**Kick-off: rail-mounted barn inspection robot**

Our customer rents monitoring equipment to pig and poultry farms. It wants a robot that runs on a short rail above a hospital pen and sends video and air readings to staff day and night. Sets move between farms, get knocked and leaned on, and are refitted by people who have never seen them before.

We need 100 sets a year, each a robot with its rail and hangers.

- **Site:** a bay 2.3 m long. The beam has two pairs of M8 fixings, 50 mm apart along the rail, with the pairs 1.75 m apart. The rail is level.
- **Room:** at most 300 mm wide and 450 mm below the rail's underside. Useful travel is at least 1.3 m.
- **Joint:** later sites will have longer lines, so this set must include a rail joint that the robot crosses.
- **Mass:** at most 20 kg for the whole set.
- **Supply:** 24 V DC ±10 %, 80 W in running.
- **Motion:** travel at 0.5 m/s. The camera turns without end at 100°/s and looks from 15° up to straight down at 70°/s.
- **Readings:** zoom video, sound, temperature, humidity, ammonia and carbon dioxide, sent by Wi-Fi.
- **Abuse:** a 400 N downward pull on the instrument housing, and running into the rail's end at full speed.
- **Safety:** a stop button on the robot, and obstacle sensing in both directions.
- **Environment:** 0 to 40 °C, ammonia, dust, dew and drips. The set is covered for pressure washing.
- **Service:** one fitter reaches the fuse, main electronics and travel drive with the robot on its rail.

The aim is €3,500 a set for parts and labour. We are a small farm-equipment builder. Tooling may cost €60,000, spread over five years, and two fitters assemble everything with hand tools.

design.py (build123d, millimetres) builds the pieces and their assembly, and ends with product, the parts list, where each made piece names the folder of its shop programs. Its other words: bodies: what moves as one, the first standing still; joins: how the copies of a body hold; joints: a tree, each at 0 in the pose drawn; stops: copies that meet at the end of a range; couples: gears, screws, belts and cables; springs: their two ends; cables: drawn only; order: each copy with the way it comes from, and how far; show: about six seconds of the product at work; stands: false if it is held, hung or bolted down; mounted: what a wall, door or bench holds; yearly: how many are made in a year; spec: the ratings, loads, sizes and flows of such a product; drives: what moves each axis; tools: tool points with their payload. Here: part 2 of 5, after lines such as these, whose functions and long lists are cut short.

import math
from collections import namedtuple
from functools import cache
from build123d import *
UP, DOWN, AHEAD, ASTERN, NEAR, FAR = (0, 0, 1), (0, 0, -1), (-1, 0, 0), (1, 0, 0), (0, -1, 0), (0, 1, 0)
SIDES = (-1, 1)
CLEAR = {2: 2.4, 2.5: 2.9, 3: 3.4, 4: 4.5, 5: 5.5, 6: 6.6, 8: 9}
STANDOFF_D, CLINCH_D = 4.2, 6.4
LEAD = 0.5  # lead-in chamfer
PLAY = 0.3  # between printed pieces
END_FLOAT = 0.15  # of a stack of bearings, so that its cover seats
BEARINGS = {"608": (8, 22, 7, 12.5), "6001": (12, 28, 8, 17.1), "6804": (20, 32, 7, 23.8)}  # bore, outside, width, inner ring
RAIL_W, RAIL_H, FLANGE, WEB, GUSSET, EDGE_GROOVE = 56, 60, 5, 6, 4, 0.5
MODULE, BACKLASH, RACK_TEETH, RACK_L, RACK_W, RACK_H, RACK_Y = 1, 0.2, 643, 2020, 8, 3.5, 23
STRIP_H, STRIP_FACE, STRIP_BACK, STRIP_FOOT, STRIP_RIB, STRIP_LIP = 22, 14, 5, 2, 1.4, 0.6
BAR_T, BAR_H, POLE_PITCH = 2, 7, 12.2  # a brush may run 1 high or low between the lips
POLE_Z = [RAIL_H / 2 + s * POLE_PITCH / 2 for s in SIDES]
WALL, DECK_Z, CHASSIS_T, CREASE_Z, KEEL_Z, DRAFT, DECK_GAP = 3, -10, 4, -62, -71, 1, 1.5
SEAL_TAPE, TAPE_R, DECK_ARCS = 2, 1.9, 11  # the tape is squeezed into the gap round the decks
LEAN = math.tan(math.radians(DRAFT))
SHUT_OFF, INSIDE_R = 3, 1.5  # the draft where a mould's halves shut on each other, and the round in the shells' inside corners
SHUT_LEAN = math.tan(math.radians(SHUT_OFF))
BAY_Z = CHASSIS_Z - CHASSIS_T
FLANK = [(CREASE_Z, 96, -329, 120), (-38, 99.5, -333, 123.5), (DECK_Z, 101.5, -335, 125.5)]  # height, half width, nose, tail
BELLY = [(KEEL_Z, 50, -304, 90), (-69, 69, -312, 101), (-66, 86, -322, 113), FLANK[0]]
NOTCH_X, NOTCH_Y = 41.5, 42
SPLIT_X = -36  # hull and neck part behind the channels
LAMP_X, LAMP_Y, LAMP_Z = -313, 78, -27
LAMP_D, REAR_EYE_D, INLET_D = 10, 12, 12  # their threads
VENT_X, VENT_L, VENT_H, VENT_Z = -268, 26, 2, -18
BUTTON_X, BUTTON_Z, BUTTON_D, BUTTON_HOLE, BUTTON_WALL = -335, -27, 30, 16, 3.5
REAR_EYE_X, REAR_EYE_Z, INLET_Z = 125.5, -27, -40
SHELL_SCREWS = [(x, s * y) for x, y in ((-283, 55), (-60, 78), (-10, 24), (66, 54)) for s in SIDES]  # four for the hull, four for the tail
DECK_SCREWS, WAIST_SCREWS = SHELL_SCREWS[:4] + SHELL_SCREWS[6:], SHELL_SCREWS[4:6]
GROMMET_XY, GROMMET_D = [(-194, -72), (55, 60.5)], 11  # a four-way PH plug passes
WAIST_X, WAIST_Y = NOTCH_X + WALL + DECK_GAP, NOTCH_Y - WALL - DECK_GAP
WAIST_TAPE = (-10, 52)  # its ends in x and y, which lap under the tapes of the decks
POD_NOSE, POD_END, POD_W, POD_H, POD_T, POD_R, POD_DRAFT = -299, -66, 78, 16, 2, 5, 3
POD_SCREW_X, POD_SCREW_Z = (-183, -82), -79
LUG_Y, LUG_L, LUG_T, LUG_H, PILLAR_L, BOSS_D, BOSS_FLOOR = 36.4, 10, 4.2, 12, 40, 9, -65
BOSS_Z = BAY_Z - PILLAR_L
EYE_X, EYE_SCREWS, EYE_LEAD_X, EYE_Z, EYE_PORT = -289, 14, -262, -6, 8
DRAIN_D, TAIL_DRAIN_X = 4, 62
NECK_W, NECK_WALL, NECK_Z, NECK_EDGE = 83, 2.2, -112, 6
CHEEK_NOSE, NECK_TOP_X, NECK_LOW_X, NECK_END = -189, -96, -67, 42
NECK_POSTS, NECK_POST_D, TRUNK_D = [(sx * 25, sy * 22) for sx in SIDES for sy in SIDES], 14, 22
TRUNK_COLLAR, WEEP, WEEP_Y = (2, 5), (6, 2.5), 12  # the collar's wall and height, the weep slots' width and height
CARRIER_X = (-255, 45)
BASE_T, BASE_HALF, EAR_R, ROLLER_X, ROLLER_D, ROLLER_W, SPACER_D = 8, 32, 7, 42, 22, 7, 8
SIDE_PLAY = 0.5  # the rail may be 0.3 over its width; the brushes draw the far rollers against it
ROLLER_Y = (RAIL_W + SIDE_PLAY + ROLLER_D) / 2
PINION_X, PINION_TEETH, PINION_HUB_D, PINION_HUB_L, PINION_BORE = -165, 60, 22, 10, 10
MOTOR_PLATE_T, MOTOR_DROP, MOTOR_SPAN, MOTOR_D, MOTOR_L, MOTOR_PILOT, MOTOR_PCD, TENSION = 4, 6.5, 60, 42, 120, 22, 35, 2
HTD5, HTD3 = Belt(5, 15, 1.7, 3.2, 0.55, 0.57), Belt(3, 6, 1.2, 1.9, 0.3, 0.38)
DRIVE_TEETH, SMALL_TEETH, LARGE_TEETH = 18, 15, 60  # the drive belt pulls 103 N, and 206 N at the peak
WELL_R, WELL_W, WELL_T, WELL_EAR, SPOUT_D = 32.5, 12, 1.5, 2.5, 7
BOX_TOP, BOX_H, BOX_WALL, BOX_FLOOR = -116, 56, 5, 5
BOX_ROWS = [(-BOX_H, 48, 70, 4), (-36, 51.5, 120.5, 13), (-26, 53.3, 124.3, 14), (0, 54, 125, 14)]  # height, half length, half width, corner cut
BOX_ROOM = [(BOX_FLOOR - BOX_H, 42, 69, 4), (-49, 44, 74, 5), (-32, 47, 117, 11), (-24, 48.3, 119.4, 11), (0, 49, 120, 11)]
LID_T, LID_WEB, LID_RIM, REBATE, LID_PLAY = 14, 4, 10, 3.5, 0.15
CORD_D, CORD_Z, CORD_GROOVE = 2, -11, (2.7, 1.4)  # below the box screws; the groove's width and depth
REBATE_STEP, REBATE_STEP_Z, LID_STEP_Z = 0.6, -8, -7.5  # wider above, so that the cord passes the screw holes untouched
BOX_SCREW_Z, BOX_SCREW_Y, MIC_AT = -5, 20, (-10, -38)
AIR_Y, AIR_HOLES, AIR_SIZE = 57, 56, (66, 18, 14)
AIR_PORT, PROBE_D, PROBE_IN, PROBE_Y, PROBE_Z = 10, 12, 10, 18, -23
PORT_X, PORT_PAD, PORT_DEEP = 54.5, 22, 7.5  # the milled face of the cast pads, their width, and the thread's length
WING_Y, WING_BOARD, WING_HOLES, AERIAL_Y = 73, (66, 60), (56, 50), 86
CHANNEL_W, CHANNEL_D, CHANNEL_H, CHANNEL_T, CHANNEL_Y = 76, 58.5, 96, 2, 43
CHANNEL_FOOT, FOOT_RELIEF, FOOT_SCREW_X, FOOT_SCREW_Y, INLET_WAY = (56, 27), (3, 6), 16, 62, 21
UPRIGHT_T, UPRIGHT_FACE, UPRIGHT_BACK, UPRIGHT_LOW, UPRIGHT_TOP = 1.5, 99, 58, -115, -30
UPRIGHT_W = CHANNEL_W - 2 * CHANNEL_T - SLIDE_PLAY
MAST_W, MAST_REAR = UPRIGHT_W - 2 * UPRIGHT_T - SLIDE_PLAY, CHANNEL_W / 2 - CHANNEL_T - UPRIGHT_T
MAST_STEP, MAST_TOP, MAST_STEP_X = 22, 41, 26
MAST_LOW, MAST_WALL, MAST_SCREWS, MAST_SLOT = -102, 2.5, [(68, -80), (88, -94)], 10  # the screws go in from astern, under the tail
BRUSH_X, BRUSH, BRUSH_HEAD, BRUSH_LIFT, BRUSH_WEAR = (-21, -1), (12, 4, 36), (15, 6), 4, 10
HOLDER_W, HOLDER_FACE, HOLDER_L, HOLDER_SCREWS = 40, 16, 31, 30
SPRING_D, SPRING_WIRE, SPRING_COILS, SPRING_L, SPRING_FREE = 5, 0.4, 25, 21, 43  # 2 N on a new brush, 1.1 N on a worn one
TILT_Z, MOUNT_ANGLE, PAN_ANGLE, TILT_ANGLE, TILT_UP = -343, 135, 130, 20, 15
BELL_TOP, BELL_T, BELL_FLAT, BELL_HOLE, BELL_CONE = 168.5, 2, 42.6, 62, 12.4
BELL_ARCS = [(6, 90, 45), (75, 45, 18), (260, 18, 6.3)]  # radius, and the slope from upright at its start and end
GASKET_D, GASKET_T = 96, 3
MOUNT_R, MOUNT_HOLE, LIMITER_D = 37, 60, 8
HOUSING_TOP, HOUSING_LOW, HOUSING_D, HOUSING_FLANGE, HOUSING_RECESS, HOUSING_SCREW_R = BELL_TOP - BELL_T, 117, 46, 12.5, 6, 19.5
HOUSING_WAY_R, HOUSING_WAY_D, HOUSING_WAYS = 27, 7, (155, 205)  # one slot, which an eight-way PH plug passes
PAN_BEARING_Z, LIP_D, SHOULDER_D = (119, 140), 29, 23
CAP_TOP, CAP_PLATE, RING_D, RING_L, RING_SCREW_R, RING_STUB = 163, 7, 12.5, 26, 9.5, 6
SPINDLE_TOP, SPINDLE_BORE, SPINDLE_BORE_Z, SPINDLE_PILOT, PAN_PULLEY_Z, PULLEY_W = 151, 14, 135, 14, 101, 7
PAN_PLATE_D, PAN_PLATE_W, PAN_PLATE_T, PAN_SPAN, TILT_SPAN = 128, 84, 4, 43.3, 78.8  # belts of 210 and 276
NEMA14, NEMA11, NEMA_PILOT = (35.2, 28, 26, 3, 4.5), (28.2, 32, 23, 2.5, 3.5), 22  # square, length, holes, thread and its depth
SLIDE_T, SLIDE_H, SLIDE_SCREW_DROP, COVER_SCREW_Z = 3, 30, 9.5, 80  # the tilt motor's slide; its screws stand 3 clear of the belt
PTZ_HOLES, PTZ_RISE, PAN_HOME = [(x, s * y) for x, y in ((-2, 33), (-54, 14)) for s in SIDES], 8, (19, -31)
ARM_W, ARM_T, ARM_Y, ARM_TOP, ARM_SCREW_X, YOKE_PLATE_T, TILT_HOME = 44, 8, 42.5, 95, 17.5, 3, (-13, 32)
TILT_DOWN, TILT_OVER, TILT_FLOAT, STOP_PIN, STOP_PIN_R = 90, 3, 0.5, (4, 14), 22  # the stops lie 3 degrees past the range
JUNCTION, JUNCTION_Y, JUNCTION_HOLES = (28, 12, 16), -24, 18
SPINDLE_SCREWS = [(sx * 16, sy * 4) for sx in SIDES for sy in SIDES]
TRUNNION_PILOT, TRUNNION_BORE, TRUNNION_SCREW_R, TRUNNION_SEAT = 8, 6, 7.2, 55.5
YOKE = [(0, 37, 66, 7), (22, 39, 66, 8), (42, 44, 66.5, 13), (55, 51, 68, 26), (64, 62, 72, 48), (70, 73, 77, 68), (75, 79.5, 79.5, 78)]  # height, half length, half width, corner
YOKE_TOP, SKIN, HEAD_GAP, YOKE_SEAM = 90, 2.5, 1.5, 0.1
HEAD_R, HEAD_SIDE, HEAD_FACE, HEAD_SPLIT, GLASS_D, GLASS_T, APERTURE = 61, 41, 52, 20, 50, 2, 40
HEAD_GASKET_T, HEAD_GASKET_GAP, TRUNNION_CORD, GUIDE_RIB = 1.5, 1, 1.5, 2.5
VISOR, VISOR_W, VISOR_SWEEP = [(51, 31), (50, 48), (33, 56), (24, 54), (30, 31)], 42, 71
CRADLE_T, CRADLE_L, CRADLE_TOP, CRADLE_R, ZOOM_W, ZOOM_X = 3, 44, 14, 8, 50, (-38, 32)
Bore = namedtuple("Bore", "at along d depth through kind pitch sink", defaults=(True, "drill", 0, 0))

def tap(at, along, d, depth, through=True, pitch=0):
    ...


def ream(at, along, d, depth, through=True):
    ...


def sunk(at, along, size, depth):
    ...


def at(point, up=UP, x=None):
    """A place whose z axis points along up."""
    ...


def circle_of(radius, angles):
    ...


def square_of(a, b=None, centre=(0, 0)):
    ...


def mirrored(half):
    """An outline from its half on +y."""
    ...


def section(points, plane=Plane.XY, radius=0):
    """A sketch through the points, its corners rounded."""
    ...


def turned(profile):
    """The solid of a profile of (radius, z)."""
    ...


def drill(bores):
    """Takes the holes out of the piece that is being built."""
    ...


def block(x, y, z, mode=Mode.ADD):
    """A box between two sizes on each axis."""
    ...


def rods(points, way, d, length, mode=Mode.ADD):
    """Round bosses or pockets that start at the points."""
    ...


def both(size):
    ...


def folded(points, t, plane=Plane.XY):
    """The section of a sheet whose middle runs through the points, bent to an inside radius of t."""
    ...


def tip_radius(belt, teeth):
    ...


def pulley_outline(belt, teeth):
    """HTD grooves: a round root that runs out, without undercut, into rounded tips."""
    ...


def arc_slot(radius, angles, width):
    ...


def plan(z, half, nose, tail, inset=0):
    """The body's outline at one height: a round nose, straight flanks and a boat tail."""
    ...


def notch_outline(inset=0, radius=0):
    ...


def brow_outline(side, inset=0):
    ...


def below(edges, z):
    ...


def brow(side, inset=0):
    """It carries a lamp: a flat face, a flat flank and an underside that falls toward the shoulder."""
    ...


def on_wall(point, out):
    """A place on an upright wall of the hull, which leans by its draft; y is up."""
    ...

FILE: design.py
ON_NOSE, ON_TAIL = on_wall((BUTTON_X, 0, BUTTON_Z), AHEAD), on_wall((REAR_EYE_X, 0, REAR_EYE_Z), ASTERN)
ON_BROWS = [on_wall((LAMP_X + (DECK_Z - LAMP_Z) * LEAN, s * LAMP_Y, LAMP_Z), AHEAD) for s in SIDES]
ON_NOTCH = on_wall((0, (DECK_Z - INLET_Z) * LEAN - NOTCH_Y, INLET_Z), NEAR)
POD_SCREWS = [(x, s) for x in POD_SCREW_X for s in SIDES]
inward = lambda place: (tuple(place.position), tuple(-Plane(place).z_dir))
HULL_HOLES = [*[Bore(*inward(f), LAMP_D + 0.2, WALL) for f in ON_BROWS], Bore(*inward(ON_NOSE), BUTTON_HOLE + 0.25, BUTTON_WALL),
              *[Bore((x, s * LUG_Y, POD_SCREW_Z), (0, -s, 0), 4, LUG_T) for x, s in POD_SCREWS]]
TAIL_HOLES = [Bore(*inward(ON_TAIL), REAR_EYE_D + 0.3, BUTTON_WALL), Bore(*inward(ON_NOTCH), INLET_D + 0.3, WALL)]


def seat(place, r):
    """A flat round a hole in the wall, open up to the rim so that it draws."""
    with BuildPart() as p:
        with BuildSketch(Plane(place)):
            Circle(r)
            Polygon((-r, 0), (r, 0), (r + 1, 20), (-r - 1, 20), align=None)
        extrude(amount=-5)
        split(bisect_by=Plane.XY.offset(DECK_Z), keep=Keep.BOTTOM)
    return p.part


def carrier_window(x, z=0):
    with BuildSketch(Plane.XY.offset(z)) as s:
        with Locations((x, 0)):
            RectangleRounded(2 * (ROLLER_X + EAR_R + 1), 2 * (ROLLER_Y + EAR_R + 1), EAR_R + 1)
    return s.sketch


@cache
def hull_outside():
    """Belly, flanks and brows as one solid."""
    with BuildPart() as p:
        loft([plan(*row) for row in BELLY])
        loft([plan(*row) for row in FLANK])
        add([*[brow(s) for s in SIDES], seat(ON_NOSE, BUTTON_D / 2 - 1), seat(ON_TAIL, 11)])
        extrude(notch_outline(0, INSIDE_R), KEEL_Z, taper=-DRAFT, mode=Mode.SUBTRACT)
        with BuildSketch(Plane.XY.offset(KEEL_Z)):  # lugs inside the pod
            with Locations(*[(x, s * (LUG_Y - LUG_T / 2)) for x, s in POD_SCREWS]):
                Rectangle(LUG_L, LUG_T)
        extrude(amount=-LUG_H, taper=DRAFT)
    return p.part


@cache
def hull_room():
    """The inside, round eight bosses for the pillars and a collar for the trunk, and the holes in the keel."""
    crease = (CREASE_Z + WALL - 0.3, *FLANK[0][1:], WALL - 0.5)
    juts = lambda c: abs(c.X) < WAIST_X and abs(c.Y) < NOTCH_Y and c.Z > CREASE_Z  # the notches' four corners, round which the tapes run
    with BuildPart() as p:
        loft([*[plan(z + WALL, *sizes, 1) for z, *sizes in BELLY[:3]], plan(*crease)])
        loft([plan(*crease), *[plan(*row, WALL) for row in FLANK[1:]]])
        extrude(notch_outline(WALL), KEEL_Z, taper=-DRAFT, mode=Mode.SUBTRACT)
        fillet([e for e in below(p.edges(), DECK_Z) if not juts(e.center())], INSIDE_R)
        add([*[brow(s, WALL) for s in SIDES], seat(ON_NOSE * Pos(0, 0, -BUTTON_WALL), BUTTON_D / 2 - 3), seat(ON_TAIL * Pos(0, 0, -BUTTON_WALL), 9)])
        extrude(carrier_window(CARRIER_X[1], DECK_Z), -WALL)
        with BuildSketch(Plane.XY.offset(BOSS_Z)):
            with Locations(*SHELL_SCREWS):
                Circle(BOSS_D / 2)
        extrude(amount=KEEL_Z - BOSS_Z, taper=-DRAFT, mode=Mode.SUBTRACT)
        fillet(below(p.edges(Select.NEW), BOSS_Z), INSIDE_R / 2)
        rods([(x, y, BOSS_Z) for x, y in SHELL_SCREWS], DOWN, 5, BOSS_Z - BOSS_FLOOR)
        with BuildSketch(Plane.XY.offset(KEEL_Z + WALL + TRUNK_COLLAR[1])):
            Circle(TRUNK_D / 2 + TRUNK_COLLAR[0])
        extrude(amount=-WALL - TRUNK_COLLAR[1], taper=-DRAFT, mode=Mode.SUBTRACT)
        fillet(p.edges(Select.NEW).group_by(Axis.Z)[0], INSIDE_R / 2)
        with BuildSketch(Plane.XY.offset(KEEL_Z)):
            Circle(TRUNK_D / 2)
        extrude(amount=WALL + TRUNK_COLLAR[1] + 1, taper=-DRAFT)
        for points, d in ((NECK_POSTS, NECK_POST_D + 2 * PLAY), ([(EYE_LEAD_X, 0)], 12), ([(EYE_X, s * EYE_SCREWS / 2) for s in SIDES], CLEAR[3]),
                          ([(PINION_X, RACK_Y)], SPOUT_D + 2), ([(TAIL_DRAIN_X, 0)], DRAIN_D)):
            rods([(x, y, KEEL_Z) for x, y in points], UP, d, WALL + 1)
    return p.part


def vent(side, length=16):
    with BuildPart() as p:
        with BuildSketch(Plane.XZ.offset(-side * 88)):
            with Locations((VENT_X, VENT_Z)):
                SlotOverall(VENT_L, VENT_H)
        extrude(amount=-side * length)
    return p.part


def parted(solid, side):
    """What lies ahead of the split (-1) or astern of it (1). Both ends lean one way, so the seam is even and the hull drops clear."""
    with BuildPart() as p:
        add(solid)
        split(bisect_by=Plane((SPLIT_X + (side - 1) * PLAY / 2, 0, KEEL_Z), z_dir=(side, 0, side * SHUT_LEAN)))
    return p.part


def make_hull():
    """It comes off with the robot on its rail, and bares boards, fuse, driver and belt."""
    with BuildPart() as p:
        add(parted(hull_outside(), -1))
        add([hull_room(), *[vent(s) for s in SIDES]], mode=Mode.SUBTRACT)
        drill(HULL_HOLES)
    return p.part


def make_tail():
    with BuildPart() as p:
        add(parted(hull_outside(), 1))
        add(hull_room(), mode=Mode.SUBTRACT)
        drill(TAIL_HOLES)
    return p.part


def deck_edge(inset):
    """The body's rim, drawn in by inset, less the room of the carrier base."""
    rim = plan(0, *FLANK[-1][1:], inset)
    with BuildSketch() as s:
        with BuildLine():
            add(rim.edges().filter_by(GeomType.LINE))
            for curve in rim.edges().filter_by(GeomType.BSPLINE):
                for k in range(DECK_ARCS):
                    ThreePointArc(*[curve @ ((k + t) / DECK_ARCS) for t in (0, 0.5, 1)])
        make_face()
        add([Pos(0, 0, -DECK_Z) * brow_outline(side, inset) for side in SIDES])
        add(Pos(0, 0, -DECK_Z) * notch_outline(inset), mode=Mode.SUBTRACT)
        add([carrier_window(x) for x in CARRIER_X], mode=Mode.SUBTRACT)
        with Locations((sum(CARRIER_X) / 2, 0)):
            Rectangle(CARRIER_X[1] - CARRIER_X[0], 2 * (BASE_HALF + 1), mode=Mode.SUBTRACT)
    return s.sketch


def deck_outlines():
    """Deck and tail deck are bedded on the chassis in sealant, inside the rims of hull and tail."""
    with BuildSketch() as s:
        add(deck_edge(WALL + DECK_GAP))
        for points, d in ((DECK_SCREWS, CLEAR[4]), (GROMMET_XY, GROMMET_D)):
            with Locations(*points):
                Circle(d / 2, mode=Mode.SUBTRACT)
    return s.faces().sort_by(Axis.X)


def make_deck_seal(k):
    """Foam tape on the edge of the deck (0) or the tail deck (1); the flared wall squeezes it as the shell is raised."""
    with BuildSketch() as s:
        add(deck_edge(WALL + DECK_GAP - SEAL_TAPE))
        fillet([v for v in s.vertices() if abs(v.X) < NOTCH_X + WALL and abs(v.Y) > 2 * NOTCH_Y], TAPE_R)
        fillet([v for v in s.vertices() if LAMP_X < v.X < LAMP_X + WALL and abs(v.Y) > LAMP_Y], TAPE_R)
        add(deck_edge(WALL + DECK_GAP), mode=Mode.SUBTRACT)
    with BuildPart() as p:
        extrude(s.faces().sort_by(Axis.X)[k], WALL, dir=UP)
    return p.part


def make_waist_seal():
    """Foam tape on the chassis's edge, where the rear carrier window leaves no deck; drips run off over it into the notch."""
    (x, y), t = WAIST_TAPE, SEAL_TAPE
    with BuildPart() as p:
        extrude(section([(x, WAIST_Y), (WAIST_X, WAIST_Y), (WAIST_X, y), (WAIST_X - t, y), (WAIST_X - t, WAIST_Y + t), (x, WAIST_Y + t)]), CHASSIS_T, dir=UP)
        fillet(p.edges().filter_by(Axis.Z).group_by(Axis.X)[-1].sort_by(Axis.Y)[0], t)
    return p.part


def make_deck():
    with BuildPart() as p:
        extrude(deck_outlines()[0], WALL, dir=UP)
    return p.part


def make_tail_deck():
    with BuildPart() as p:
        extrude(deck_outlines()[1], WALL, dir=UP)
    return p.part


def pod_form(inset=0, rise=0):
    """The pod as a solid, from the keel down; rise carries its drafted sides on above the keel."""
    def outline(z):
        r = POD_W / 2 - inset + z * math.tan(math.radians(POD_DRAFT))
        centre, end = POD_NOSE + POD_W / 2, POD_END - POD_W / 2 + r
        corner = r - POD_W / 2 + 8
        with BuildSketch(Plane.XY.offset(z)) as s:
            with BuildLine():
                ThreePointArc((centre, r), (centre - r, 0), (centre, -r))
                FilletPolyline((centre, -r), (end, -r), (end, r), (centre, r), radius=corner)
            make_face()
        return s.sketch

    with BuildPart() as p:
        loft([outline(inset - POD_H), outline(rise)], ruled=True)
        fillet(p.edges().group_by(Axis.Z)[0], POD_R - inset)
    return p.part


POD_HOLES = [*[Bore((x, s * POD_W / 2, POD_SCREW_Z - KEEL_Z), (0, -s, 0), CLEAR[3], POD_T + 1) for x, s in POD_SCREWS],
             Bore((POD_NOSE, 0, EYE_Z), ASTERN, EYE_PORT, POD_T + 1.5), Bore((PINION_X, RACK_Y, -POD_H), UP, DRAIN_D, POD_T)]


def make_belly_pod():
    """The front obstacle sensor looks out through a port in its nose, and a drain lies under the pinion."""
    with BuildPart() as p:
        add(pod_form(0, -PLAY))
        add(pod_form(POD_T, 1), mode=Mode.SUBTRACT)
        drill(POD_HOLES)
    return p.part


def make_neck_cover():
    """Open at the back; it slides forward off the pod."""
    pod_low, t, end = KEEL_Z - POD_H, NECK_WALL, SPLIT_X - PLAY
    slope, pod_lean = (NECK_LOW_X - NECK_TOP_X) / (pod_low - NECK_Z), math.tan(math.radians(POD_DRAFT))
    lean = t * math.hypot(1, slope)
    with BuildPart() as p:
        extrude(section([(CHEEK_NOSE, KEEL_Z), (CHEEK_NOSE, pod_low), (NECK_TOP_X, pod_low), (NECK_LOW_X, NECK_Z), (end, NECK_Z), (end, KEEL_Z)], Plane.XZ), NECK_W / 2, both=True)
        fillet(p.edges().group_by(Axis.Z)[0].sort_by(Axis.X)[:-1], NECK_EDGE)
        with BuildPart(mode=Mode.SUBTRACT) as room:
            extrude(section([(NECK_TOP_X + lean, pod_low), (NECK_LOW_X + lean - t * slope, NECK_Z + t), (end, NECK_Z + t), (end, KEEL_Z), (NECK_TOP_X + lean, KEEL_Z)], Plane.XZ), NECK_W / 2 - t, both=True)
            fillet(room.edges().group_by(Axis.Z)[0].sort_by(Axis.X)[:-1], NECK_EDGE - t)
        block((CHEEK_NOSE, POD_END + 1), both(NECK_W - 2 * t), (pod_low - PLAY, KEEL_Z), Mode.SUBTRACT)
        for x, s in POD_SCREWS:  # pads that bear on the pod's sides
            rods([(x, s * (POD_W / 2 + 0.1 + (POD_SCREW_Z - KEEL_Z) * pod_lean), POD_SCREW_Z)], (0, s, -pod_lean), 8, 1.5)
        drill([Bore((x, s * NECK_W / 2, POD_SCREW_Z), (0, -s, 0), CLEAR[3], t + 1) for x, s in POD_SCREWS])
    return p.part


def make_neck_sleeve():
    """Round the four posts; the neck gasket presses it up against the tail."""
    t, floor = NECK_WALL, NECK_Z + NECK_WALL
    with BuildPart() as p:
        block((SPLIT_X, NECK_END), both(NECK_W), (NECK_Z, KEEL_Z))
        fillet(p.edges().filter_by(Axis.X).group_by(Axis.Z)[0], NECK_EDGE)
        with BuildPart(mode=Mode.SUBTRACT) as room:
            block((SPLIT_X + t, NECK_END - t), both(NECK_W - 2 * t), (floor, KEEL_Z))
            fillet(room.edges().filter_by(Axis.X).group_by(Axis.Z)[0], NECK_EDGE - t)
        rods([(0, 0, floor)], UP, TRUNK_D + 2 * TRUNK_COLLAR[0], TRUNK_COLLAR[1])  # keeps water off the trunk grommet
        for s in SIDES:  # weep slots
            block((NECK_END - t, NECK_END), [s * WEEP_Y + y for y in both(WEEP[0])], (floor, floor + WEEP[1]), Mode.SUBTRACT)
        for points, d in ((NECK_POSTS, NECK_POST_D + 2 * PLAY), ([(0, 0)], TRUNK_D)):
            rods([(x, y, NECK_Z) for x, y in points], UP, d, t + TRUNK_COLLAR[1], Mode.SUBTRACT)
    return p.part


NECK_GASKET_T = 6  # squeezed to 4


def neck_gasket_outline():
    with BuildSketch() as s:
        with Locations(((SPLIT_X + NECK_END) / 2, 0)):
            RectangleRounded(NECK_END - SPLIT_X, NECK_W - 2 * NECK_EDGE, 6)
        Circle(TRUNK_D / 2 + 3, mode=Mode.SUBTRACT)
        with Locations(*NECK_POSTS):
            Circle(NECK_POST_D / 2 - 0.2, mode=Mode.SUBTRACT)
    return s.sketch


def make_neck_gasket():
    with BuildPart() as p:
        extrude(neck_gasket_outline(), NECK_GASKET_T)
    return p.part


NECK_POST_L = BAY_Z - BOX_TOP
NECK_POST_SHAPE = [(NECK_POST_D / 2 - LEAD, 0), (NECK_POST_D / 2, LEAD), (NECK_POST_D / 2, NECK_POST_L - LEAD), (NECK_POST_D / 2 - LEAD, NECK_POST_L)]
NECK_POST_HOLES = [tap((0, 0, 0), UP, 6, 14, False), tap((0, 0, NECK_POST_L), DOWN, 6, 14, False)]


def make_neck_post():
    with BuildPart() as p:
        revolve(section([(0, 0), *NECK_POST_SHAPE, (0, NECK_POST_L)], Plane.XZ), Axis.Z)
        drill(NECK_POST_HOLES)
    return p.part


# ======== Rear box; z = 0 is its top
def octagon(z, x, y, cut, inset=0, radius=0):
    x, y, cut = x - inset, y - inset, cut - inset * (2 - math.sqrt(2))
    return section(mirrored([(x, y - cut), (x - cut, y), (cut - x, y), (-x, y - cut)]), Plane.XY.offset(z), radius)


def box_form(rows, radius, rise=0):
    """The box's outside or inside as a solid; rise carries its drafted sides on above the rim."""
    top = (rise, *[v + rise * (v - u) / -rows[-2][0] for u, v in zip(rows[-2][1:], rows[-1][1:])])
    with BuildPart() as p:
        loft([octagon(*row, radius=radius) for row in [*rows[:-1], top]], ruled=True)
    return p.part


_, BOX_X, BOX_Y, _ = BOX_ROWS[-1]


def round_rim(front, rear, side):
    """The places of the six box screws at these distances from the box's middle, and the way in at each."""
    return [*[((x, s * BOX_SCREW_Y, BOX_SCREW_Z), way) for x, way in ((-front, ASTERN), (rear, AHEAD)) for s in SIDES], *[((0, s * side, BOX_SCREW_Z), (0, -s, 0)) for s in SIDES]]


BOX_SCREWS = round_rim(BOX_X - 0.3, PORT_X - 0.2, BOX_Y - 0.3)
MOUNT_SCREWS = circle_of(MOUNT_R, range(0, 360, 90))
AIR_SCREWS = [(s * AIR_HOLES / 2, AIR_Y) for s in SIDES]
PORT_Y = (-PROBE_Y, PROBE_Y, WING_Y)  # two probes and a vent in the rear wall
PORT_HOLES = [tap((PORT_X, y, PROBE_Z), AHEAD, PROBE_D, PORT_DEEP, pitch=1.5) for y in PORT_Y]
BOX_SIDE_HOLES = [*[sunk(p, way, 3, REBATE) for p, way in BOX_SCREWS], Bore((-BOX_X + 2, *MIC_AT), ASTERN, 3, BOX_WALL + 1)]
BOX_FLOOR_HOLES = [*[Bore((x, y, -BOX_H), UP, CLEAR[5], BOX_FLOOR) for x, y in MOUNT_SCREWS], *[sunk((x, y, -BOX_H), UP, 3, BOX_FLOOR) for x, y in AIR_SCREWS],
                   Bore((0, AIR_Y, -BOX_H), UP, AIR_PORT + 0.2, BOX_FLOOR)]

MIC_WALL = Edge.make_line(*[(-x, MIC_AT[0], z) for z, x, *_ in BOX_ROOM[1:3]])  # up the inside of the front wall
BEHIND_PORT = at(MIC_WALL @ ((MIC_AT[1] - BOX_ROOM[1][0]) / (BOX_ROOM[2][0] - BOX_ROOM[1][0])), Vector(FAR).cross(MIC_WALL % 0))


def rebate_outline(z=0, inset=0):
    return octagon(z, *BOX_ROWS[-1][1:], REBATE + inset, 5 - inset)


def port_pads(stock=0):
    """A flat seat for each port's seal. The pads run up to the rim, so that the pattern draws."""
    r, high = PORT_PAD / 2, stock - PROBE_Z
    with BuildPart() as p:
        with BuildSketch(Plane.YZ.offset(PORT_X + stock)):
            with Locations(*[(y, PROBE_Z) for y in PORT_Y]):
                Circle(r)
                Polygon((-r, 0), (r, 0), (r + 2 * LEAN * high, high), (-r - 2 * LEAN * high, high), align=None)
        extrude(amount=-BOX_WALL - stock)
    return p.part


def make_rear_box():
    """Sealed: only the sensors' heads meet the barn's air."""
    with BuildPart() as p:
        add([box_form(BOX_ROWS, 1.5), port_pads()])
        add(box_form(BOX_ROOM, 4, 1), mode=Mode.SUBTRACT)
        extrude(rebate_outline(), LID_T, dir=DOWN, mode=Mode.SUBTRACT)
        extrude(rebate_outline(0, -REBATE_STEP), -REBATE_STEP_Z, dir=DOWN, mode=Mode.SUBTRACT)
        loft([rebate_outline(REBATE_STEP_Z - LEAD), rebate_outline(REBATE_STEP_Z, -LEAD)], ruled=True, mode=Mode.SUBTRACT)  # leads the cord in
        drill([*PORT_HOLES, *BOX_SIDE_HOLES, *BOX_FLOOR_HOLES, Bore((0, 0, -BOX_H), UP, MOUNT_HOLE, BOX_FLOOR)])
    return p.part


def lid_outline(inset=0, z=0):
    return octagon(z, *BOX_ROWS[-1][1:], REBATE + LID_PLAY + inset, 7) if inset else rebate_outline(z, LID_PLAY)


def lid_top_outline():
    return rebate_outline(0, LID_PLAY - REBATE_STEP)


def groove_outline(z=0):
    return rebate_outline(z, LID_PLAY + CORD_GROOVE[1])


WING_POSTS = [p for s in SIDES for p in square_of(*WING_HOLES, (0, s * WING_Y))]
FOOT_SCREWS = [(sx * FOOT_SCREW_X, sy * FOOT_SCREW_Y) for sy in SIDES for sx in SIDES]
LID_HOLES = [*[Bore((x, y, -LID_WEB), UP, d, LID_WEB) for points, d in ((NECK_POSTS, CLEAR[6]), (FOOT_SCREWS, CLEAR[5]), (WING_POSTS, STANDOFF_D)) for x, y in points],
             tap((0, AERIAL_Y, -LID_WEB), UP, 12, LID_WEB, pitch=1.5)]
LID_X, LID_Y = [half - REBATE + REBATE_STEP - LID_PLAY for half in (BOX_X, BOX_Y)]
LID_SIDE_HOLES = [tap(p, way, 3, 6.5, False) for p, way in round_rim(LID_X, LID_X, LID_Y)]


def make_box_lid():
    """The box screws end blind in its rim, on the wet side of the cord; what passes its web has a seal or gasket."""
    with BuildPart() as p:
        extrude(lid_outline(), LID_T, dir=DOWN)
        extrude(lid_top_outline(), -LID_STEP_Z, dir=DOWN)
        extrude(rebate_outline(CORD_Z), CORD_GROOVE[0] / 2, both=True, mode=Mode.SUBTRACT)
        extrude(groove_outline(CORD_Z), CORD_GROOVE[0] / 2, both=True)
        extrude(lid_outline(LID_RIM, -LID_WEB), LID_T, dir=DOWN, mode=Mode.SUBTRACT)
        drill([*LID_HOLES, *LID_SIDE_HOLES, Bore((0, 0, 0), DOWN, TRUNK_D, LID_WEB)])
    return p.part


def make_lid_cord():
    path = rebate_outline(CORD_Z, LID_PLAY + CORD_GROOVE[1] - CORD_D / 2).wire()
    with BuildPart() as p:
        with BuildSketch(Plane(path @ 0, z_dir=path % 0)):
            Circle(CORD_D / 2)
        sweep(path=path)
    return p.part


LIMITER_L = BOX_TOP - BOX_H - TILT_Z - BELL_TOP  # four rings stop the gasket's squeeze at a sixth


def camera_gasket_outline():
    with BuildSketch() as s:
        Circle(GASKET_D / 2)
        Circle(BELL_HOLE / 2, mode=Mode.SUBTRACT)
        with Locations(*MOUNT_SCREWS):
            Circle(LIMITER_D / 2, mode=Mode.SUBTRACT)
    return s.sketch


def make_camera_gasket():
    with BuildPart() as p:
        extrude(camera_gasket_outline(), GASKET_T)
    return p.part


# ======== Channels and collector; y points away from the rail, but toward it in the upright
CHANNEL_NUTS = [(s * FOOT_SCREW_X, FOOT_SCREW_Y - CHANNEL_Y) for s in SIDES]
CHANNEL_HOLES = [Bore((x, y, 0), UP, CLINCH_D, CHANNEL_T) for x, y in CHANNEL_NUTS]


def channel_outline():
    """Its back at y = 0."""
    t, x = CHANNEL_T, (CHANNEL_W - CHANNEL_T) / 2
    return folded([(-x, CHANNEL_D), (-x, t / 2), (x, t / 2), (x, CHANNEL_D)], t)


def make_far_channel():
    """Guards the aerial, and is of nylon so that it doesn't screen it."""
    nuts = [(x, y, 0) for x, y in CHANNEL_NUTS]
    with BuildPart() as p:
        extrude(channel_outline(), CHANNEL_H, dir=UP)
        block(both(CHANNEL_W - CHANNEL_T), (CHANNEL_T, CHANNEL_FOOT[1]), (0, 3))
        rods(nuts, UP, 12, 8)
        rods(nuts, UP, 6, 8, Mode.SUBTRACT)
    return p.part


def make_channel():
    """The near one has a way for the collector's plug, and slots that set the brushes' height."""
    t = CHANNEL_T
    with BuildPart() as p:
        extrude(channel_outline(), CHANNEL_H, dir=UP)
        block(both(CHANNEL_FOOT[0] + 2 * FOOT_RELIEF[0]), (0, t), (0, FOOT_RELIEF[1]), Mode.SUBTRACT)
        extrude(folded([(t / 2, FOOT_RELIEF[1]), (t / 2, t / 2), (CHANNEL_FOOT[1], t / 2)], t, Plane.YZ), CHANNEL_FOOT[0] / 2, both=True)
        with BuildSketch(Plane.YZ):
            with Locations(*[(y - CHANNEL_Y, z - BOX_TOP) for y, z in MAST_SCREWS]):
                SlotOverall(MAST_SLOT, CLEAR[5], rotation=90)
        extrude(amount=-CHANNEL_W, mode=Mode.SUBTRACT)
        drill([*CHANNEL_HOLES, Bore((0, 0, INLET_Z - BOX_TOP), FAR, INLET_WAY, CHANNEL_T)])
    return p.part


def make_upright():
    """Its outer face at y = 0, its foot at z = 0."""
    t, x, deep = UPRIGHT_T, (UPRIGHT_W - UPRIGHT_T) / 2, UPRIGHT_FACE - UPRIGHT_BACK
    with BuildPart() as p:
        extrude(folded([(-x, deep), (-x, t / 2), (x, t / 2), (x, deep)], t), UPRIGHT_TOP - UPRIGHT_LOW, dir=UP)
        drill([Bore((UPRIGHT_W / 2, UPRIGHT_FACE - y, z - UPRIGHT_LOW), AHEAD, CLEAR[5], t) for y, z in MAST_SCREWS])
    return p.part


BRUSHES = [(x, z) for z in POLE_Z for x in BRUSH_X]
BRUSH_TIP = STRIP_BACK + BAR_T - SIDE_PLAY / 2
HOLDER_X, HOLDER_BACK = sum(BRUSH_X) / 2, HOLDER_FACE + HOLDER_L
HOLDER_Z = (RAIL_H - MAST_TOP, MAST_TOP)
SPRING_FLOOR = BRUSH_TIP + BRUSH[2] + SPRING_L
LEAD_X = 5.5  # each brush's shunt, beside its spring
HOLDER_NARROW = BRUSH_TIP + BRUSH[2] - BRUSH_HEAD[1] - BRUSH_WEAR - HOLDER_FACE
HOLDER_SCREW_X = [HOLDER_X + x for x in both(HOLDER_SCREWS)]

def make_collector_mast():
    """Slides in the upright; the brush springs seat in its nose, and the leads run down inside."""
    face, t, front = UPRIGHT_T + PLAY - UPRIGHT_FACE, MAST_WALL, MAST_REAR - MAST_W
    side = lambda i, low: [(front + i, low), (MAST_REAR - i, low), (MAST_REAR - i, MAST_STEP - i), (MAST_STEP_X - i, MAST_STEP - i), (MAST_STEP_X - i, MAST_TOP - i), (front + i, MAST_TOP - i)]
    with BuildPart() as p:
        extrude(section(side(0, MAST_LOW), Plane.XZ.offset(UPRIGHT_BACK)), -face - UPRIGHT_BACK, dir=NEAR)
        fillet(p.edges().filter_by(Axis.Z).group_by(Axis.Y)[0], UPRIGHT_T + PLAY)
        extrude(section(side(t, MAST_LOW), Plane.XZ.offset(UPRIGHT_BACK + t)), -face - UPRIGHT_BACK - 2 * t, dir=NEAR, mode=Mode.SUBTRACT)
        block(both(INLET_WAY + 4), (-UPRIGHT_BACK - t, -UPRIGHT_BACK), (MAST_LOW, INLET_Z + INLET_WAY), Mode.SUBTRACT)
        block((HOLDER_X - HOLDER_W / 2, HOLDER_X + HOLDER_W / 2), (-SPRING_FLOOR - t, -HOLDER_BACK), HOLDER_Z)
        rods([(MAST_REAR, -y, z) for y, z in MAST_SCREWS], AHEAD, 12, 10)
        rods([(MAST_REAR, -y, z) for y, z in MAST_SCREWS], AHEAD, 6, 8, Mode.SUBTRACT)
        rods([(x, -HOLDER_BACK, z) for x, z in BRUSHES], NEAR, SPRING_D + 0.5, SPRING_FLOOR - HOLDER_BACK, Mode.SUBTRACT)
        rods([(x + LEAD_X, -HOLDER_BACK, z) for x, z in BRUSHES], NEAR, 3, SPRING_FLOOR + t - HOLDER_BACK, Mode.SUBTRACT)
        rods([(x, -HOLDER_BACK, RAIL_H / 2) for x in HOLDER_SCREW_X], NEAR, 2.3, 10, Mode.SUBTRACT)
    return p.part


HOLDER_SEAT = 5


def make_brush_holder():
    """Its face at y = 0. A step in each guide keeps the brush in when it is worn or off the rail, and a bore guides its spring."""
    with BuildPart() as p:
        block(both(HOLDER_W), (-HOLDER_L, 0), both(HOLDER_Z[1] - HOLDER_Z[0]))
        chamfer(p.edges().filter_by(Axis.Z).group_by(Axis.Y)[-1], 2)
        for x, z in BRUSHES:
            x, z = x - HOLDER_X, z - RAIL_H / 2
            for wide, front in ((BRUSH[0], 0), (BRUSH_HEAD[0], -HOLDER_NARROW)):
                block((x - wide / 2 - 0.2, x + wide / 2 + 0.2), (-HOLDER_L, front), (z - BRUSH[1] / 2 - 0.2, z + BRUSH[1] / 2 + 0.2), Mode.SUBTRACT)
            rods([(x, -HOLDER_NARROW, z)], NEAR, SPRING_D + 0.5, HOLDER_L, Mode.SUBTRACT)
        screws = [(x - HOLDER_X, 0, 0) for x in HOLDER_SCREW_X]
        rods(screws, NEAR, 3.2, HOLDER_L, Mode.SUBTRACT)
        rods(screws, NEAR, 5.8, HOLDER_L - HOLDER_SEAT, Mode.SUBTRACT)
    return p.part


def make_brush_spring():
    with BuildPart() as p:
        with BuildSketch():
            Circle(SPRING_D / 2)
            Circle(SPRING_D / 2 - SPRING_WIRE, mode=Mode.SUBTRACT)
        extrude(amount=SPRING_L)
    return p.part


# ======== Camera, fixed part; z from the tilt axis
def bell_line(inset=0, steps=2):
    """The bell's three arcs from the top down, each as points (r, z); a straight cone follows the first."""
    r, z, arcs = BELL_FLAT, BELL_TOP, []
    for k, (radius, start, end) in enumerate(BELL_ARCS):
        a, b = math.radians(start), math.radians(end)
        centre = (r - radius * math.cos(a), z - radius * math.sin(a))
        arcs.append([(centre[0] + (radius - inset) * math.cos(t), centre[1] + (radius - inset) * math.sin(t)) for i in range(steps + 1) for t in [a + (b - a) * i / steps]])
        run = BELL_CONE if k == 0 else 0
        r, z = centre[0] + radius * math.cos(b) + run * math.sin(b), centre[1] + radius * math.sin(b) - run * math.cos(b)
    return arcs


def on_cone(inset):
    """Three places round the middle of the bell's cone, and the way in at each."""
    first, second, _ = bell_line(inset)
    r, z = [(a + b) / 2 for a, b in zip(first[-1], second[0])]
    return [((r * x, r * y, z), (-x, -y, -1)) for x, y in circle_of(1, (60, 180, 300))]


HOUSING_SCREWS = circle_of(MOUNT_R, range(45, 360, 90))
BELL_HOLES = [*[Bore(p, way, CLEAR[3], BELL_T) for p, way in on_cone(0)], *[Bore((x, y, BELL_TOP), DOWN, CLEAR[5], BELL_T) for x, y in HOUSING_SCREWS]]


def make_bell():
    with BuildPart() as p:
        with BuildSketch(Plane.XZ):
            with BuildLine():
                ends = []
                for inset in (0, BELL_T):
                    arcs = bell_line(inset)
                    ends.append([(BELL_HOLE / 2, BELL_TOP - inset), arcs[-1][-1]])
                    Line(ends[-1][0], arcs[0][0])
                    Line(arcs[0][-1], arcs[1][0])
                    for arc in arcs:
                        ThreePointArc(*arc)
                for outer, inner in zip(*ends):
                    Line(outer, inner)
            make_face()
        revolve(axis=Axis.Z)
        drill(BELL_HOLES)
    return p.part


CONE = sum(bell_line(BELL_T)[1][0]) - 0.1  # r + z on the housing's cone, which centres the bell
FLANGE_LOW, RECESS_Z, PAN_SEAT_R = HOUSING_TOP - HOUSING_FLANGE, HOUSING_TOP - HOUSING_RECESS, 16.005  # 6804 seat, H7
FLANGE_R = 53
HOUSING_OUT = [(HOUSING_D / 2 - LEAD, HOUSING_LOW), (HOUSING_D / 2, HOUSING_LOW + LEAD), (HOUSING_D / 2, FLANGE_LOW), (FLANGE_R, FLANGE_LOW),
               (FLANGE_R, CONE - FLANGE_R), (CONE - HOUSING_TOP + 1.5, HOUSING_TOP - 1.5), (CONE - HOUSING_TOP - 2, HOUSING_TOP)]
HOUSING_IN = [(LIP_D / 2, HOUSING_LOW), (LIP_D / 2, PAN_BEARING_Z[0]), (PAN_SEAT_R, PAN_BEARING_Z[0]), (PAN_SEAT_R, RECESS_Z - LEAD), (PAN_SEAT_R + LEAD, RECESS_Z),
              (BELL_HOLE / 2, RECESS_Z), (BELL_HOLE / 2, HOUSING_TOP)]
CAP_SCREWS = circle_of(HOUSING_SCREW_R, (0, 120, 240))
PAN_PLATE_SCREWS = circle_of(HOUSING_SCREW_R, range(45, 360, 90))
HOUSING_HOLES = [*[tap((x, y, HOUSING_TOP), DOWN, 5, HOUSING_FLANGE) for x, y in HOUSING_SCREWS],
                 *[tap((x, y, RECESS_Z), DOWN, 3, 7, False) for x, y in CAP_SCREWS],
                 *[tap((x, y, HOUSING_LOW), UP, 3, 7, False) for x, y in PAN_PLATE_SCREWS],
                 *[tap(p, way, 3, 11.5) for p, way in on_cone(BELL_T)]]


def cable_way():
    return arc_slot(HOUSING_WAY_R, HOUSING_WAYS, HOUSING_WAY_D)


def make_pan_housing():
    with BuildPart() as p:
        revolve(section(HOUSING_OUT + HOUSING_IN[::-1], Plane.XZ), Axis.Z)
        extrude(Pos(0, 0, RECESS_Z) * cable_way(), RECESS_Z - FLANGE_LOW, dir=DOWN, mode=Mode.SUBTRACT)
        drill(HOUSING_HOLES)
    return p.part


WAYS, WAY_LEADS = circle_of(HOUSING_WAY_R, HOUSING_WAYS), (4.5, 3.5)


def make_cable_putty():
    """Kneaded round the two leads once their plugs are through; it shuts the box off from the bell."""
    with BuildPart() as p:
        extrude(Pos(0, 0, RECESS_Z) * cable_way(), RECESS_Z - FLANGE_LOW, dir=DOWN)
        drill([Bore((x, y, RECESS_Z), DOWN, d, RECESS_Z - FLANGE_LOW) for (x, y), d in zip(WAYS, WAY_LEADS)])
    return p.part


PAN_BEARING_W = BEARINGS["6804"][2]
SLEEVE_R, SLEEVE_L = 15.97, PAN_BEARING_Z[1] - PAN_BEARING_Z[0] - PAN_BEARING_W
SLEEVE_OUT = [(SLEEVE_R, 0), (SLEEVE_R, SLEEVE_L - 0.3), (SLEEVE_R - 0.3, SLEEVE_L)]
SLEEVE_IN = [(LIP_D / 2 - 0.5, 0), (LIP_D / 2 - 0.5, SLEEVE_L)]


def make_bearing_spacer():
    with BuildPart() as p:
        revolve(section(SLEEVE_OUT + SLEEVE_IN[::-1], Plane.XZ), Axis.Z)
    return p.part


CAP_LOW = PAN_BEARING_Z[1] + PAN_BEARING_W
CAP_FOOT = CAP_LOW + END_FLOAT
CAP_OUT = [(SLEEVE_R - 0.3, CAP_FOOT), (SLEEVE_R, CAP_FOOT + 0.3), (SLEEVE_R, RECESS_Z), (HOUSING_D / 2, RECESS_Z), (HOUSING_D / 2, CAP_TOP)]
CAP_IN = [(LIP_D / 2 - 0.5, CAP_FOOT), (LIP_D / 2 - 0.5, CAP_TOP - CAP_PLATE), (RING_D / 2 + 0.05, CAP_TOP - CAP_PLATE), (RING_D / 2 + 0.05, CAP_TOP)]
RING_SCREWS = circle_of(RING_SCREW_R, (60, 180, 300))
CAP_HOLES = [*[Bore((x, y, CAP_TOP), DOWN, CLEAR[3], CAP_TOP - RECESS_Z) for x, y in CAP_SCREWS], *[tap((x, y, CAP_TOP), DOWN, 2.5, CAP_PLATE) for x, y in RING_SCREWS]]


def make_bearing_cap():
    """Shuts the pan bearings in and carries the slip ring."""
    with BuildPart() as p:
        revolve(section(CAP_OUT + CAP_IN[::-1], Plane.XZ), Axis.Z)
        drill(CAP_HOLES)
    return p.part


PAN_MOTOR_SCREWS = square_of(NEMA14[2], centre=(PAN_SPAN, 0))
PAN_PLATE_HOLES = [*[Bore((x, y, PAN_PLATE_T), DOWN, STANDOFF_D, PAN_PLATE_T) for x, y in PTZ_HOLES], tap((*PAN_HOME, PAN_PLATE_T), DOWN, 5, PAN_PLATE_T, pitch=0.5)]


def pan_plate_outline():
    with BuildSketch() as s:
        Circle(PAN_PLATE_D / 2)
        Rectangle(PAN_PLATE_D + 2, PAN_PLATE_W, mode=Mode.INTERSECT)
        fillet([v for v in s.vertices() if abs(v.Y) > 1], 5)
        Circle(SHOULDER_D / 2 + 2, mode=Mode.SUBTRACT)
        with Locations(*PAN_PLATE_SCREWS):
            Circle(CLEAR[3] / 2, mode=Mode.SUBTRACT)
        with Locations((PAN_SPAN, 0)):
            SlotCenterToCenter(TENSION / 2, NEMA_PILOT + 0.3, mode=Mode.SUBTRACT)
        with Locations(*PAN_MOTOR_SCREWS):
            SlotCenterToCenter(TENSION / 2, CLEAR[3], mode=Mode.SUBTRACT)
    return s.sketch


def make_pan_plate():
    with BuildPart() as p:
        extrude(pan_plate_outline(), PAN_PLATE_T, dir=UP)
        drill(PAN_PLATE_HOLES)
    return p.part


# ======== Pan yoke; x toward the lens, y along the tilt axis
LARGE_R, JOURNAL_R, YOKE_PLATE_TOP = tip_radius(HTD3, LARGE_TEETH), 10.005, ARM_TOP + YOKE_PLATE_T  # 6804 journal, m5
PAN_JOURNAL_R = 9.985  # f6, for retaining compound: it slides into both bearings by hand
RING_GROOVE = (19, 1.3)  # DIN 471 clip 20
SPINDLE_LOW = YOKE_PLATE_TOP - 2.5
SPINDLE_OUT = [(SPINDLE_PILOT / 2 - LEAD, SPINDLE_LOW), (SPINDLE_PILOT / 2, SPINDLE_LOW + LEAD), (SPINDLE_PILOT / 2, YOKE_PLATE_TOP), (20, YOKE_PLATE_TOP), (20, PAN_PULLEY_Z),
               (LARGE_R, PAN_PULLEY_Z), (LARGE_R, PAN_PULLEY_Z + PULLEY_W), (SHOULDER_D / 2, PAN_PULLEY_Z + PULLEY_W), (SHOULDER_D / 2, PAN_BEARING_Z[0]),
               (PAN_JOURNAL_R, PAN_BEARING_Z[0]), (PAN_JOURNAL_R, SPINDLE_TOP - LEAD), (PAN_JOURNAL_R - LEAD, SPINDLE_TOP)]
SPINDLE_IN = [(RING_STUB / 2 + 0.05, SPINDLE_LOW), (RING_STUB / 2 + 0.05, SPINDLE_BORE_Z), (SPINDLE_BORE / 2, SPINDLE_BORE_Z), (SPINDLE_BORE / 2, SPINDLE_TOP)]
SPINDLE_HOLES = [tap((x, y, YOKE_PLATE_TOP), UP, 3, 6, False) for x, y in SPINDLE_SCREWS]


def round_teeth(z):
    """What lies outside the teeth of a large pulley whose flange begins at z."""
    with BuildSketch(Plane.XY.offset(z)) as s:
        Circle(LARGE_R + 1)
        add(pulley_outline(HTD3, LARGE_TEETH), mode=Mode.SUBTRACT)
    return s.sketch


def make_pan_spindle():
    """Hollow, with the 60 teeth of the pan pulley cut on its flange."""
    with BuildPart() as p:
        revolve(section(SPINDLE_OUT + SPINDLE_IN[::-1], Plane.XZ), Axis.Z)
        with BuildSketch(Plane.XY.offset(CAP_LOW)):
            Circle(SHOULDER_D / 2)
            Circle(RING_GROOVE[0] / 2, mode=Mode.SUBTRACT)
        extrude(amount=RING_GROOVE[1], mode=Mode.SUBTRACT)
        extrude(round_teeth(PAN_PULLEY_Z), PULLEY_W, dir=UP, mode=Mode.SUBTRACT)
        drill(SPINDLE_HOLES)
    return p.part


ARM_OUT = ARM_Y + ARM_T
ARM_SCREWS = square_of(2 * ARM_SCREW_X, 2 * ARM_Y + ARM_T)
PAN_MAGNET = (0, -math.hypot(*PAN_HOME))
JUNCTION_SCREWS = [(x, JUNCTION_Y) for x in both(JUNCTION_HOLES)]
YOKE_PLATE_HOLES = [*[sunk((x, y, YOKE_PLATE_T), DOWN, 3, YOKE_PLATE_T) for x, y in ARM_SCREWS],
                    ream((0, 0, YOKE_PLATE_T), DOWN, SPINDLE_PILOT + 0.03, YOKE_PLATE_T), Bore((*PAN_MAGNET, YOKE_PLATE_T), DOWN, 6.1, YOKE_PLATE_T)]


def yoke_plate_outline():
    with BuildSketch() as s:
        RectangleRounded(ARM_W + 2, 2 * ARM_OUT + 2, 3)
        with Locations(*SPINDLE_SCREWS, *JUNCTION_SCREWS):
            Circle(CLEAR[3] / 2, mode=Mode.SUBTRACT)
    return s.sketch


def make_yoke_plate():
    with BuildPart() as p:
        extrude(yoke_plate_outline(), YOKE_PLATE_T, dir=UP)
        drill(YOKE_PLATE_HOLES)
    return p.part


# The arm and the trunnions have z along the tilt axis, outward; the arm's y is up.
TENSION_SCREWS = [(s * ARM_SCREW_X, TILT_SPAN - SLIDE_SCREW_DROP) for s in SIDES]
ARM_SEAT_D, ARM_WAY_D = 32.03, 22  # 6804 seat, G7: the driven ring is bonded, the idle one floats; the way is for the motor's pulley, or the leads
ARM_HOLES = [*[tap((s * ARM_SCREW_X, COVER_SCREW_Z, ARM_T), DOWN, 3, ARM_T) for s in SIDES],
             tap((*TILT_HOME, ARM_T), DOWN, 5, ARM_T, pitch=0.5), ream((0, STOP_PIN_R, ARM_T), DOWN, STOP_PIN[0] - 0.02, ARM_T)]
ARM_TOP_HOLES = [tap((s * ARM_SCREW_X, ARM_TOP, ARM_T / 2), NEAR, 3, 8, False) for s in SIDES]


def arm_outline():
    with BuildSketch() as s:
        Circle(ARM_W / 2)
        Rectangle(ARM_W, ARM_TOP, align=(Align.CENTER, Align.MIN))
    return s.sketch


def tension_slots():
    with BuildSketch() as s:
        with Locations(*TENSION_SCREWS):
            SlotCenterToCenter(TENSION, CLEAR[3], rotation=90)
    return s.sketch


def make_yoke_arm():
    seat, floor = ARM_SEAT_D / 2, ARM_T - PAN_BEARING_W
    with BuildPart() as p:
        extrude(arm_outline(), ARM_T, dir=UP)
        revolve(section([(0, 0), (LIP_D / 2, 0), (LIP_D / 2, floor), (seat, floor), (seat, ARM_T - 0.3), (seat + 0.3, ARM_T), (0, ARM_T)], Plane.XZ), Axis.Z, mode=Mode.SUBTRACT)
        extrude(tension_slots(), ARM_T, dir=UP, mode=Mode.SUBTRACT)
        drill([*ARM_HOLES, *ARM_TOP_HOLES, Bore((0, TILT_SPAN, ARM_T), DOWN, ARM_WAY_D, ARM_T)])
    return p.part


TILT_MOTOR_SCREWS = square_of(NEMA11[2])
SLIDE_HOLES = [*[sunk((x, y, SLIDE_T), DOWN, NEMA11[3], SLIDE_T) for x, y in TILT_MOTOR_SCREWS], *[tap((x, -SLIDE_SCREW_DROP, SLIDE_T), DOWN, 3, SLIDE_T) for x, _ in TENSION_SCREWS]]


def motor_slide_outline():
    with BuildSketch() as s:
        RectangleRounded(ARM_W, SLIDE_H, 2)
        Circle((NEMA_PILOT + PLAY) / 2, mode=Mode.SUBTRACT)
    return s.sketch


def make_motor_slide():
    """Carries the tilt motor on the arm's inner face. Two screws beside the belt clamp it through the arm's slots, with the belt taut."""
    with BuildPart() as p:
        extrude(motor_slide_outline(), SLIDE_T, dir=UP)
        drill(SLIDE_HOLES)
    return p.part


CRADLE_Y = HEAD_SIDE - SKIN
IDLE_LEG = CRADLE_Y - 2 * PLAY  # the cradle's play lies on the idle side, where the trunnion passes the wall and seats on it
IDLE_SEAT, TILT_PULLEY_Y = TRUNNION_SEAT - 2 * PLAY, ARM_OUT + 2


def trunnion_stem(leg, face, shoulder):
    low, r = leg - CRADLE_T, TRUNNION_PILOT / 2
    return [(r - 0.3, low), (r, low + 0.3), (r, face), (JOURNAL_R - LEAD, face), (JOURNAL_R, face + LEAD), (JOURNAL_R, shoulder), (SHOULDER_D / 2, shoulder)]


IDLE_OUT = [*trunnion_stem(IDLE_LEG, IDLE_LEG, ARM_OUT + TILT_FLOAT), (SHOULDER_D / 2, IDLE_SEAT)]
DRIVEN_OUT = [*trunnion_stem(CRADLE_Y, HEAD_SIDE, ARM_OUT), (SHOULDER_D / 2, TILT_PULLEY_Y), (LARGE_R, TILT_PULLEY_Y), (LARGE_R, TILT_PULLEY_Y + PULLEY_W)]
IDLE_LOW, DRIVEN_LOW = IDLE_OUT[0][1], DRIVEN_OUT[0][1]
DRIVEN_DISH = 24  # the recess that takes the screw heads
TRUNNION_SCREWS = circle_of(TRUNNION_SCREW_R, (30, 150, 270))
IDLE_HOLES = [Bore((x, y, IDLE_SEAT), DOWN, 2.7, IDLE_SEAT - IDLE_LEG) for x, y in TRUNNION_SCREWS]
DRIVEN_HOLES = [Bore((x, y, TRUNNION_SEAT), DOWN, 2.7, TRUNNION_SEAT - HEAD_SIDE) for x, y in TRUNNION_SCREWS]
TRUNNION_WAY = Bore((0, 0, IDLE_SEAT), DOWN, TRUNNION_BORE, IDLE_SEAT - IDLE_LOW)


def make_idle_trunnion():
    with BuildPart() as p:
        revolve(section([(0, IDLE_LOW), *IDLE_OUT, (0, IDLE_SEAT)], Plane.XZ), Axis.Z)
        drill([*IDLE_HOLES, TRUNNION_WAY])
    return p.part


def stop_slot():
    """The arm's pin runs in it; it stands straight above the axis."""
    return arc_slot(STOP_PIN_R, (90 - TILT_DOWN - TILT_OVER, 90 + TILT_UP + TILT_OVER), STOP_PIN[0] + 0.6)


def make_tilt_pulley():
    """The driven trunnion, with the 60 teeth of the tilt pulley and the slot of the end stops on its flange."""
    with BuildPart() as p:
        revolve(section([(0, DRIVEN_LOW), *DRIVEN_OUT, (0, DRIVEN_OUT[-1][1])], Plane.XZ), Axis.Z)
        rods([(0, 0, TRUNNION_SEAT)], UP, DRIVEN_DISH, PULLEY_W, Mode.SUBTRACT)
        extrude(round_teeth(TILT_PULLEY_Y), PULLEY_W, dir=UP, mode=Mode.SUBTRACT)
        extrude(Pos(0, 0, TILT_PULLEY_Y) * stop_slot(), PULLEY_W, dir=UP, mode=Mode.SUBTRACT)
        drill(DRIVEN_HOLES)
    return p.part


def yoke_form(inset):
    """One half as a solid: a disc under the bell that flows down into the arm. It draws along y."""
    def row(z, x, y, r):
        x, y = x - inset, y - inset
        with BuildSketch(Plane.XY.offset(z)) as s:
            with BuildLine():
                FilletPolyline((x, 0), (x - 2 * LEAN * y, y), (2 * LEAN * y - x, y), (-x, 0), radius=r - inset)
                Line((-x, 0), (x, 0))
            make_face()
        return s.sketch

    lift = [0, 0, 0, 0.5, 0.8, 0.9, 0.6]  # the inside rises where the skirt lies flat
    rows = [(z + inset * k, *rest) for (z, *rest), k in zip(YOKE, lift)]
    with BuildSketch() as half:
        add(row(*YOKE[0]))
        split(bisect_by=Plane.YZ)
    with BuildPart() as p:
        loft([row(*r) for r in rows])
        extrude(row(*rows[-1]), YOKE_TOP + 1 - rows[-1][0], dir=UP)
        revolve(half.sketch, Axis.Y, 180)
        split(bisect_by=Plane((0, 0, YOKE_TOP + inset), z_dir=(0, SHUT_LEAN, 1)), keep=Keep.BOTTOM)
        split(bisect_by=Plane.XZ.offset(inset / 50 - YOKE_SEAM), keep=Keep.BOTTOM)
    return p.part


def head_room():
    """What head and visor sweep as they tilt."""
    with BuildPart() as p:
        Sphere(HEAD_R + HEAD_GAP, rotation=(90, 0, 0))
        Box(3 * HEAD_R, 2 * (HEAD_SIDE + HEAD_GAP), 3 * HEAD_R, mode=Mode.INTERSECT)
        with BuildSketch(Plane.XZ):
            Circle(VISOR_SWEEP + 1)
        extrude(amount=-VISOR_W / 2 - HEAD_GAP, taper=SHUT_OFF)
    return p.part


COVER_SEAT, COVER_SCREWS = 3, [(s * ARM_SCREW_X, ARM_OUT, COVER_SCREW_Z) for s in SIDES]


def yoke_room():
    """The inside, round two screw bosses."""
    with BuildPart() as p:
        add(yoke_form(SKIN))
        with Locations(*[at(point, FAR) for point in COVER_SCREWS]):
            Cone(4.7, 5.1, 30, align=(Align.CENTER, Align.CENTER, Align.MIN), mode=Mode.SUBTRACT)
    return p.part


def screw_wells():
    well = turned([(0, 0), (CLEAR[3] / 2, 0), (CLEAR[3] / 2, COVER_SEAT), (3, COVER_SEAT), (3.4, 33), (0, 33)])
    return [at(point, FAR) * well for point in COVER_SCREWS]


def make_yoke_cover():
    """One of two like halves; it slides over its arm from outside. It sheds drips and drains downward; the head has its own seals."""
    with BuildPart() as p:
        add(yoke_form(0))
        add([yoke_room(), head_room(), *screw_wells()], mode=Mode.SUBTRACT)
    return p.part


# ======== Tilt head; x along the lens
def head_slice(radius, side, x0, x1):
    """What lies between two planes across the lens, of a ball with flat sides."""
    edge = lambda x: (x, math.sqrt(radius**2 - x**2))
    with BuildPart() as p:
        with BuildSketch(Plane.XZ):
            with BuildLine():
                ThreePointArc(edge(x0), edge((x0 + x1) / 2), edge(x1))
                Polyline(*dict.fromkeys([edge(x1), (x1, 0), (x0, 0), edge(x0)]))
            make_face()
        revolve(axis=Axis.X)
        for s in SIDES:
            block(both(3 * radius), (s * side, s * 2 * radius), both(3 * radius), Mode.SUBTRACT)
    return p.part


HEAD_SEAT = 6
TILT_MAGNET, = circle_of(math.hypot(*TILT_HOME), [math.degrees(math.atan2(*TILT_HOME[::-1])) - TILT_UP])  # home is the top of the range, so it is always sought upward
CRADLE_LOW = -ZOOM_W / 2 - CRADLE_T


def head_gasket_outline(more=0):
    """Across the head, and up."""
    with BuildSketch() as s:
        Circle(math.sqrt(HEAD_R**2 - (HEAD_SPLIT + LEAD)**2) + more)
        Rectangle(2 * (HEAD_SIDE + more), 3 * HEAD_R, mode=Mode.INTERSECT)
        with BuildSketch(mode=Mode.SUBTRACT):
            Circle(math.sqrt((HEAD_R - SKIN - PLAY / 2)**2 - HEAD_SPLIT**2))
            Rectangle(2 * CRADLE_Y - more, 3 * HEAD_R, mode=Mode.INTERSECT)
    return s.sketch


def make_head_gasket():
    with BuildPart() as p:
        extrude(head_gasket_outline(), HEAD_GASKET_T, dir=UP)
    return p.part
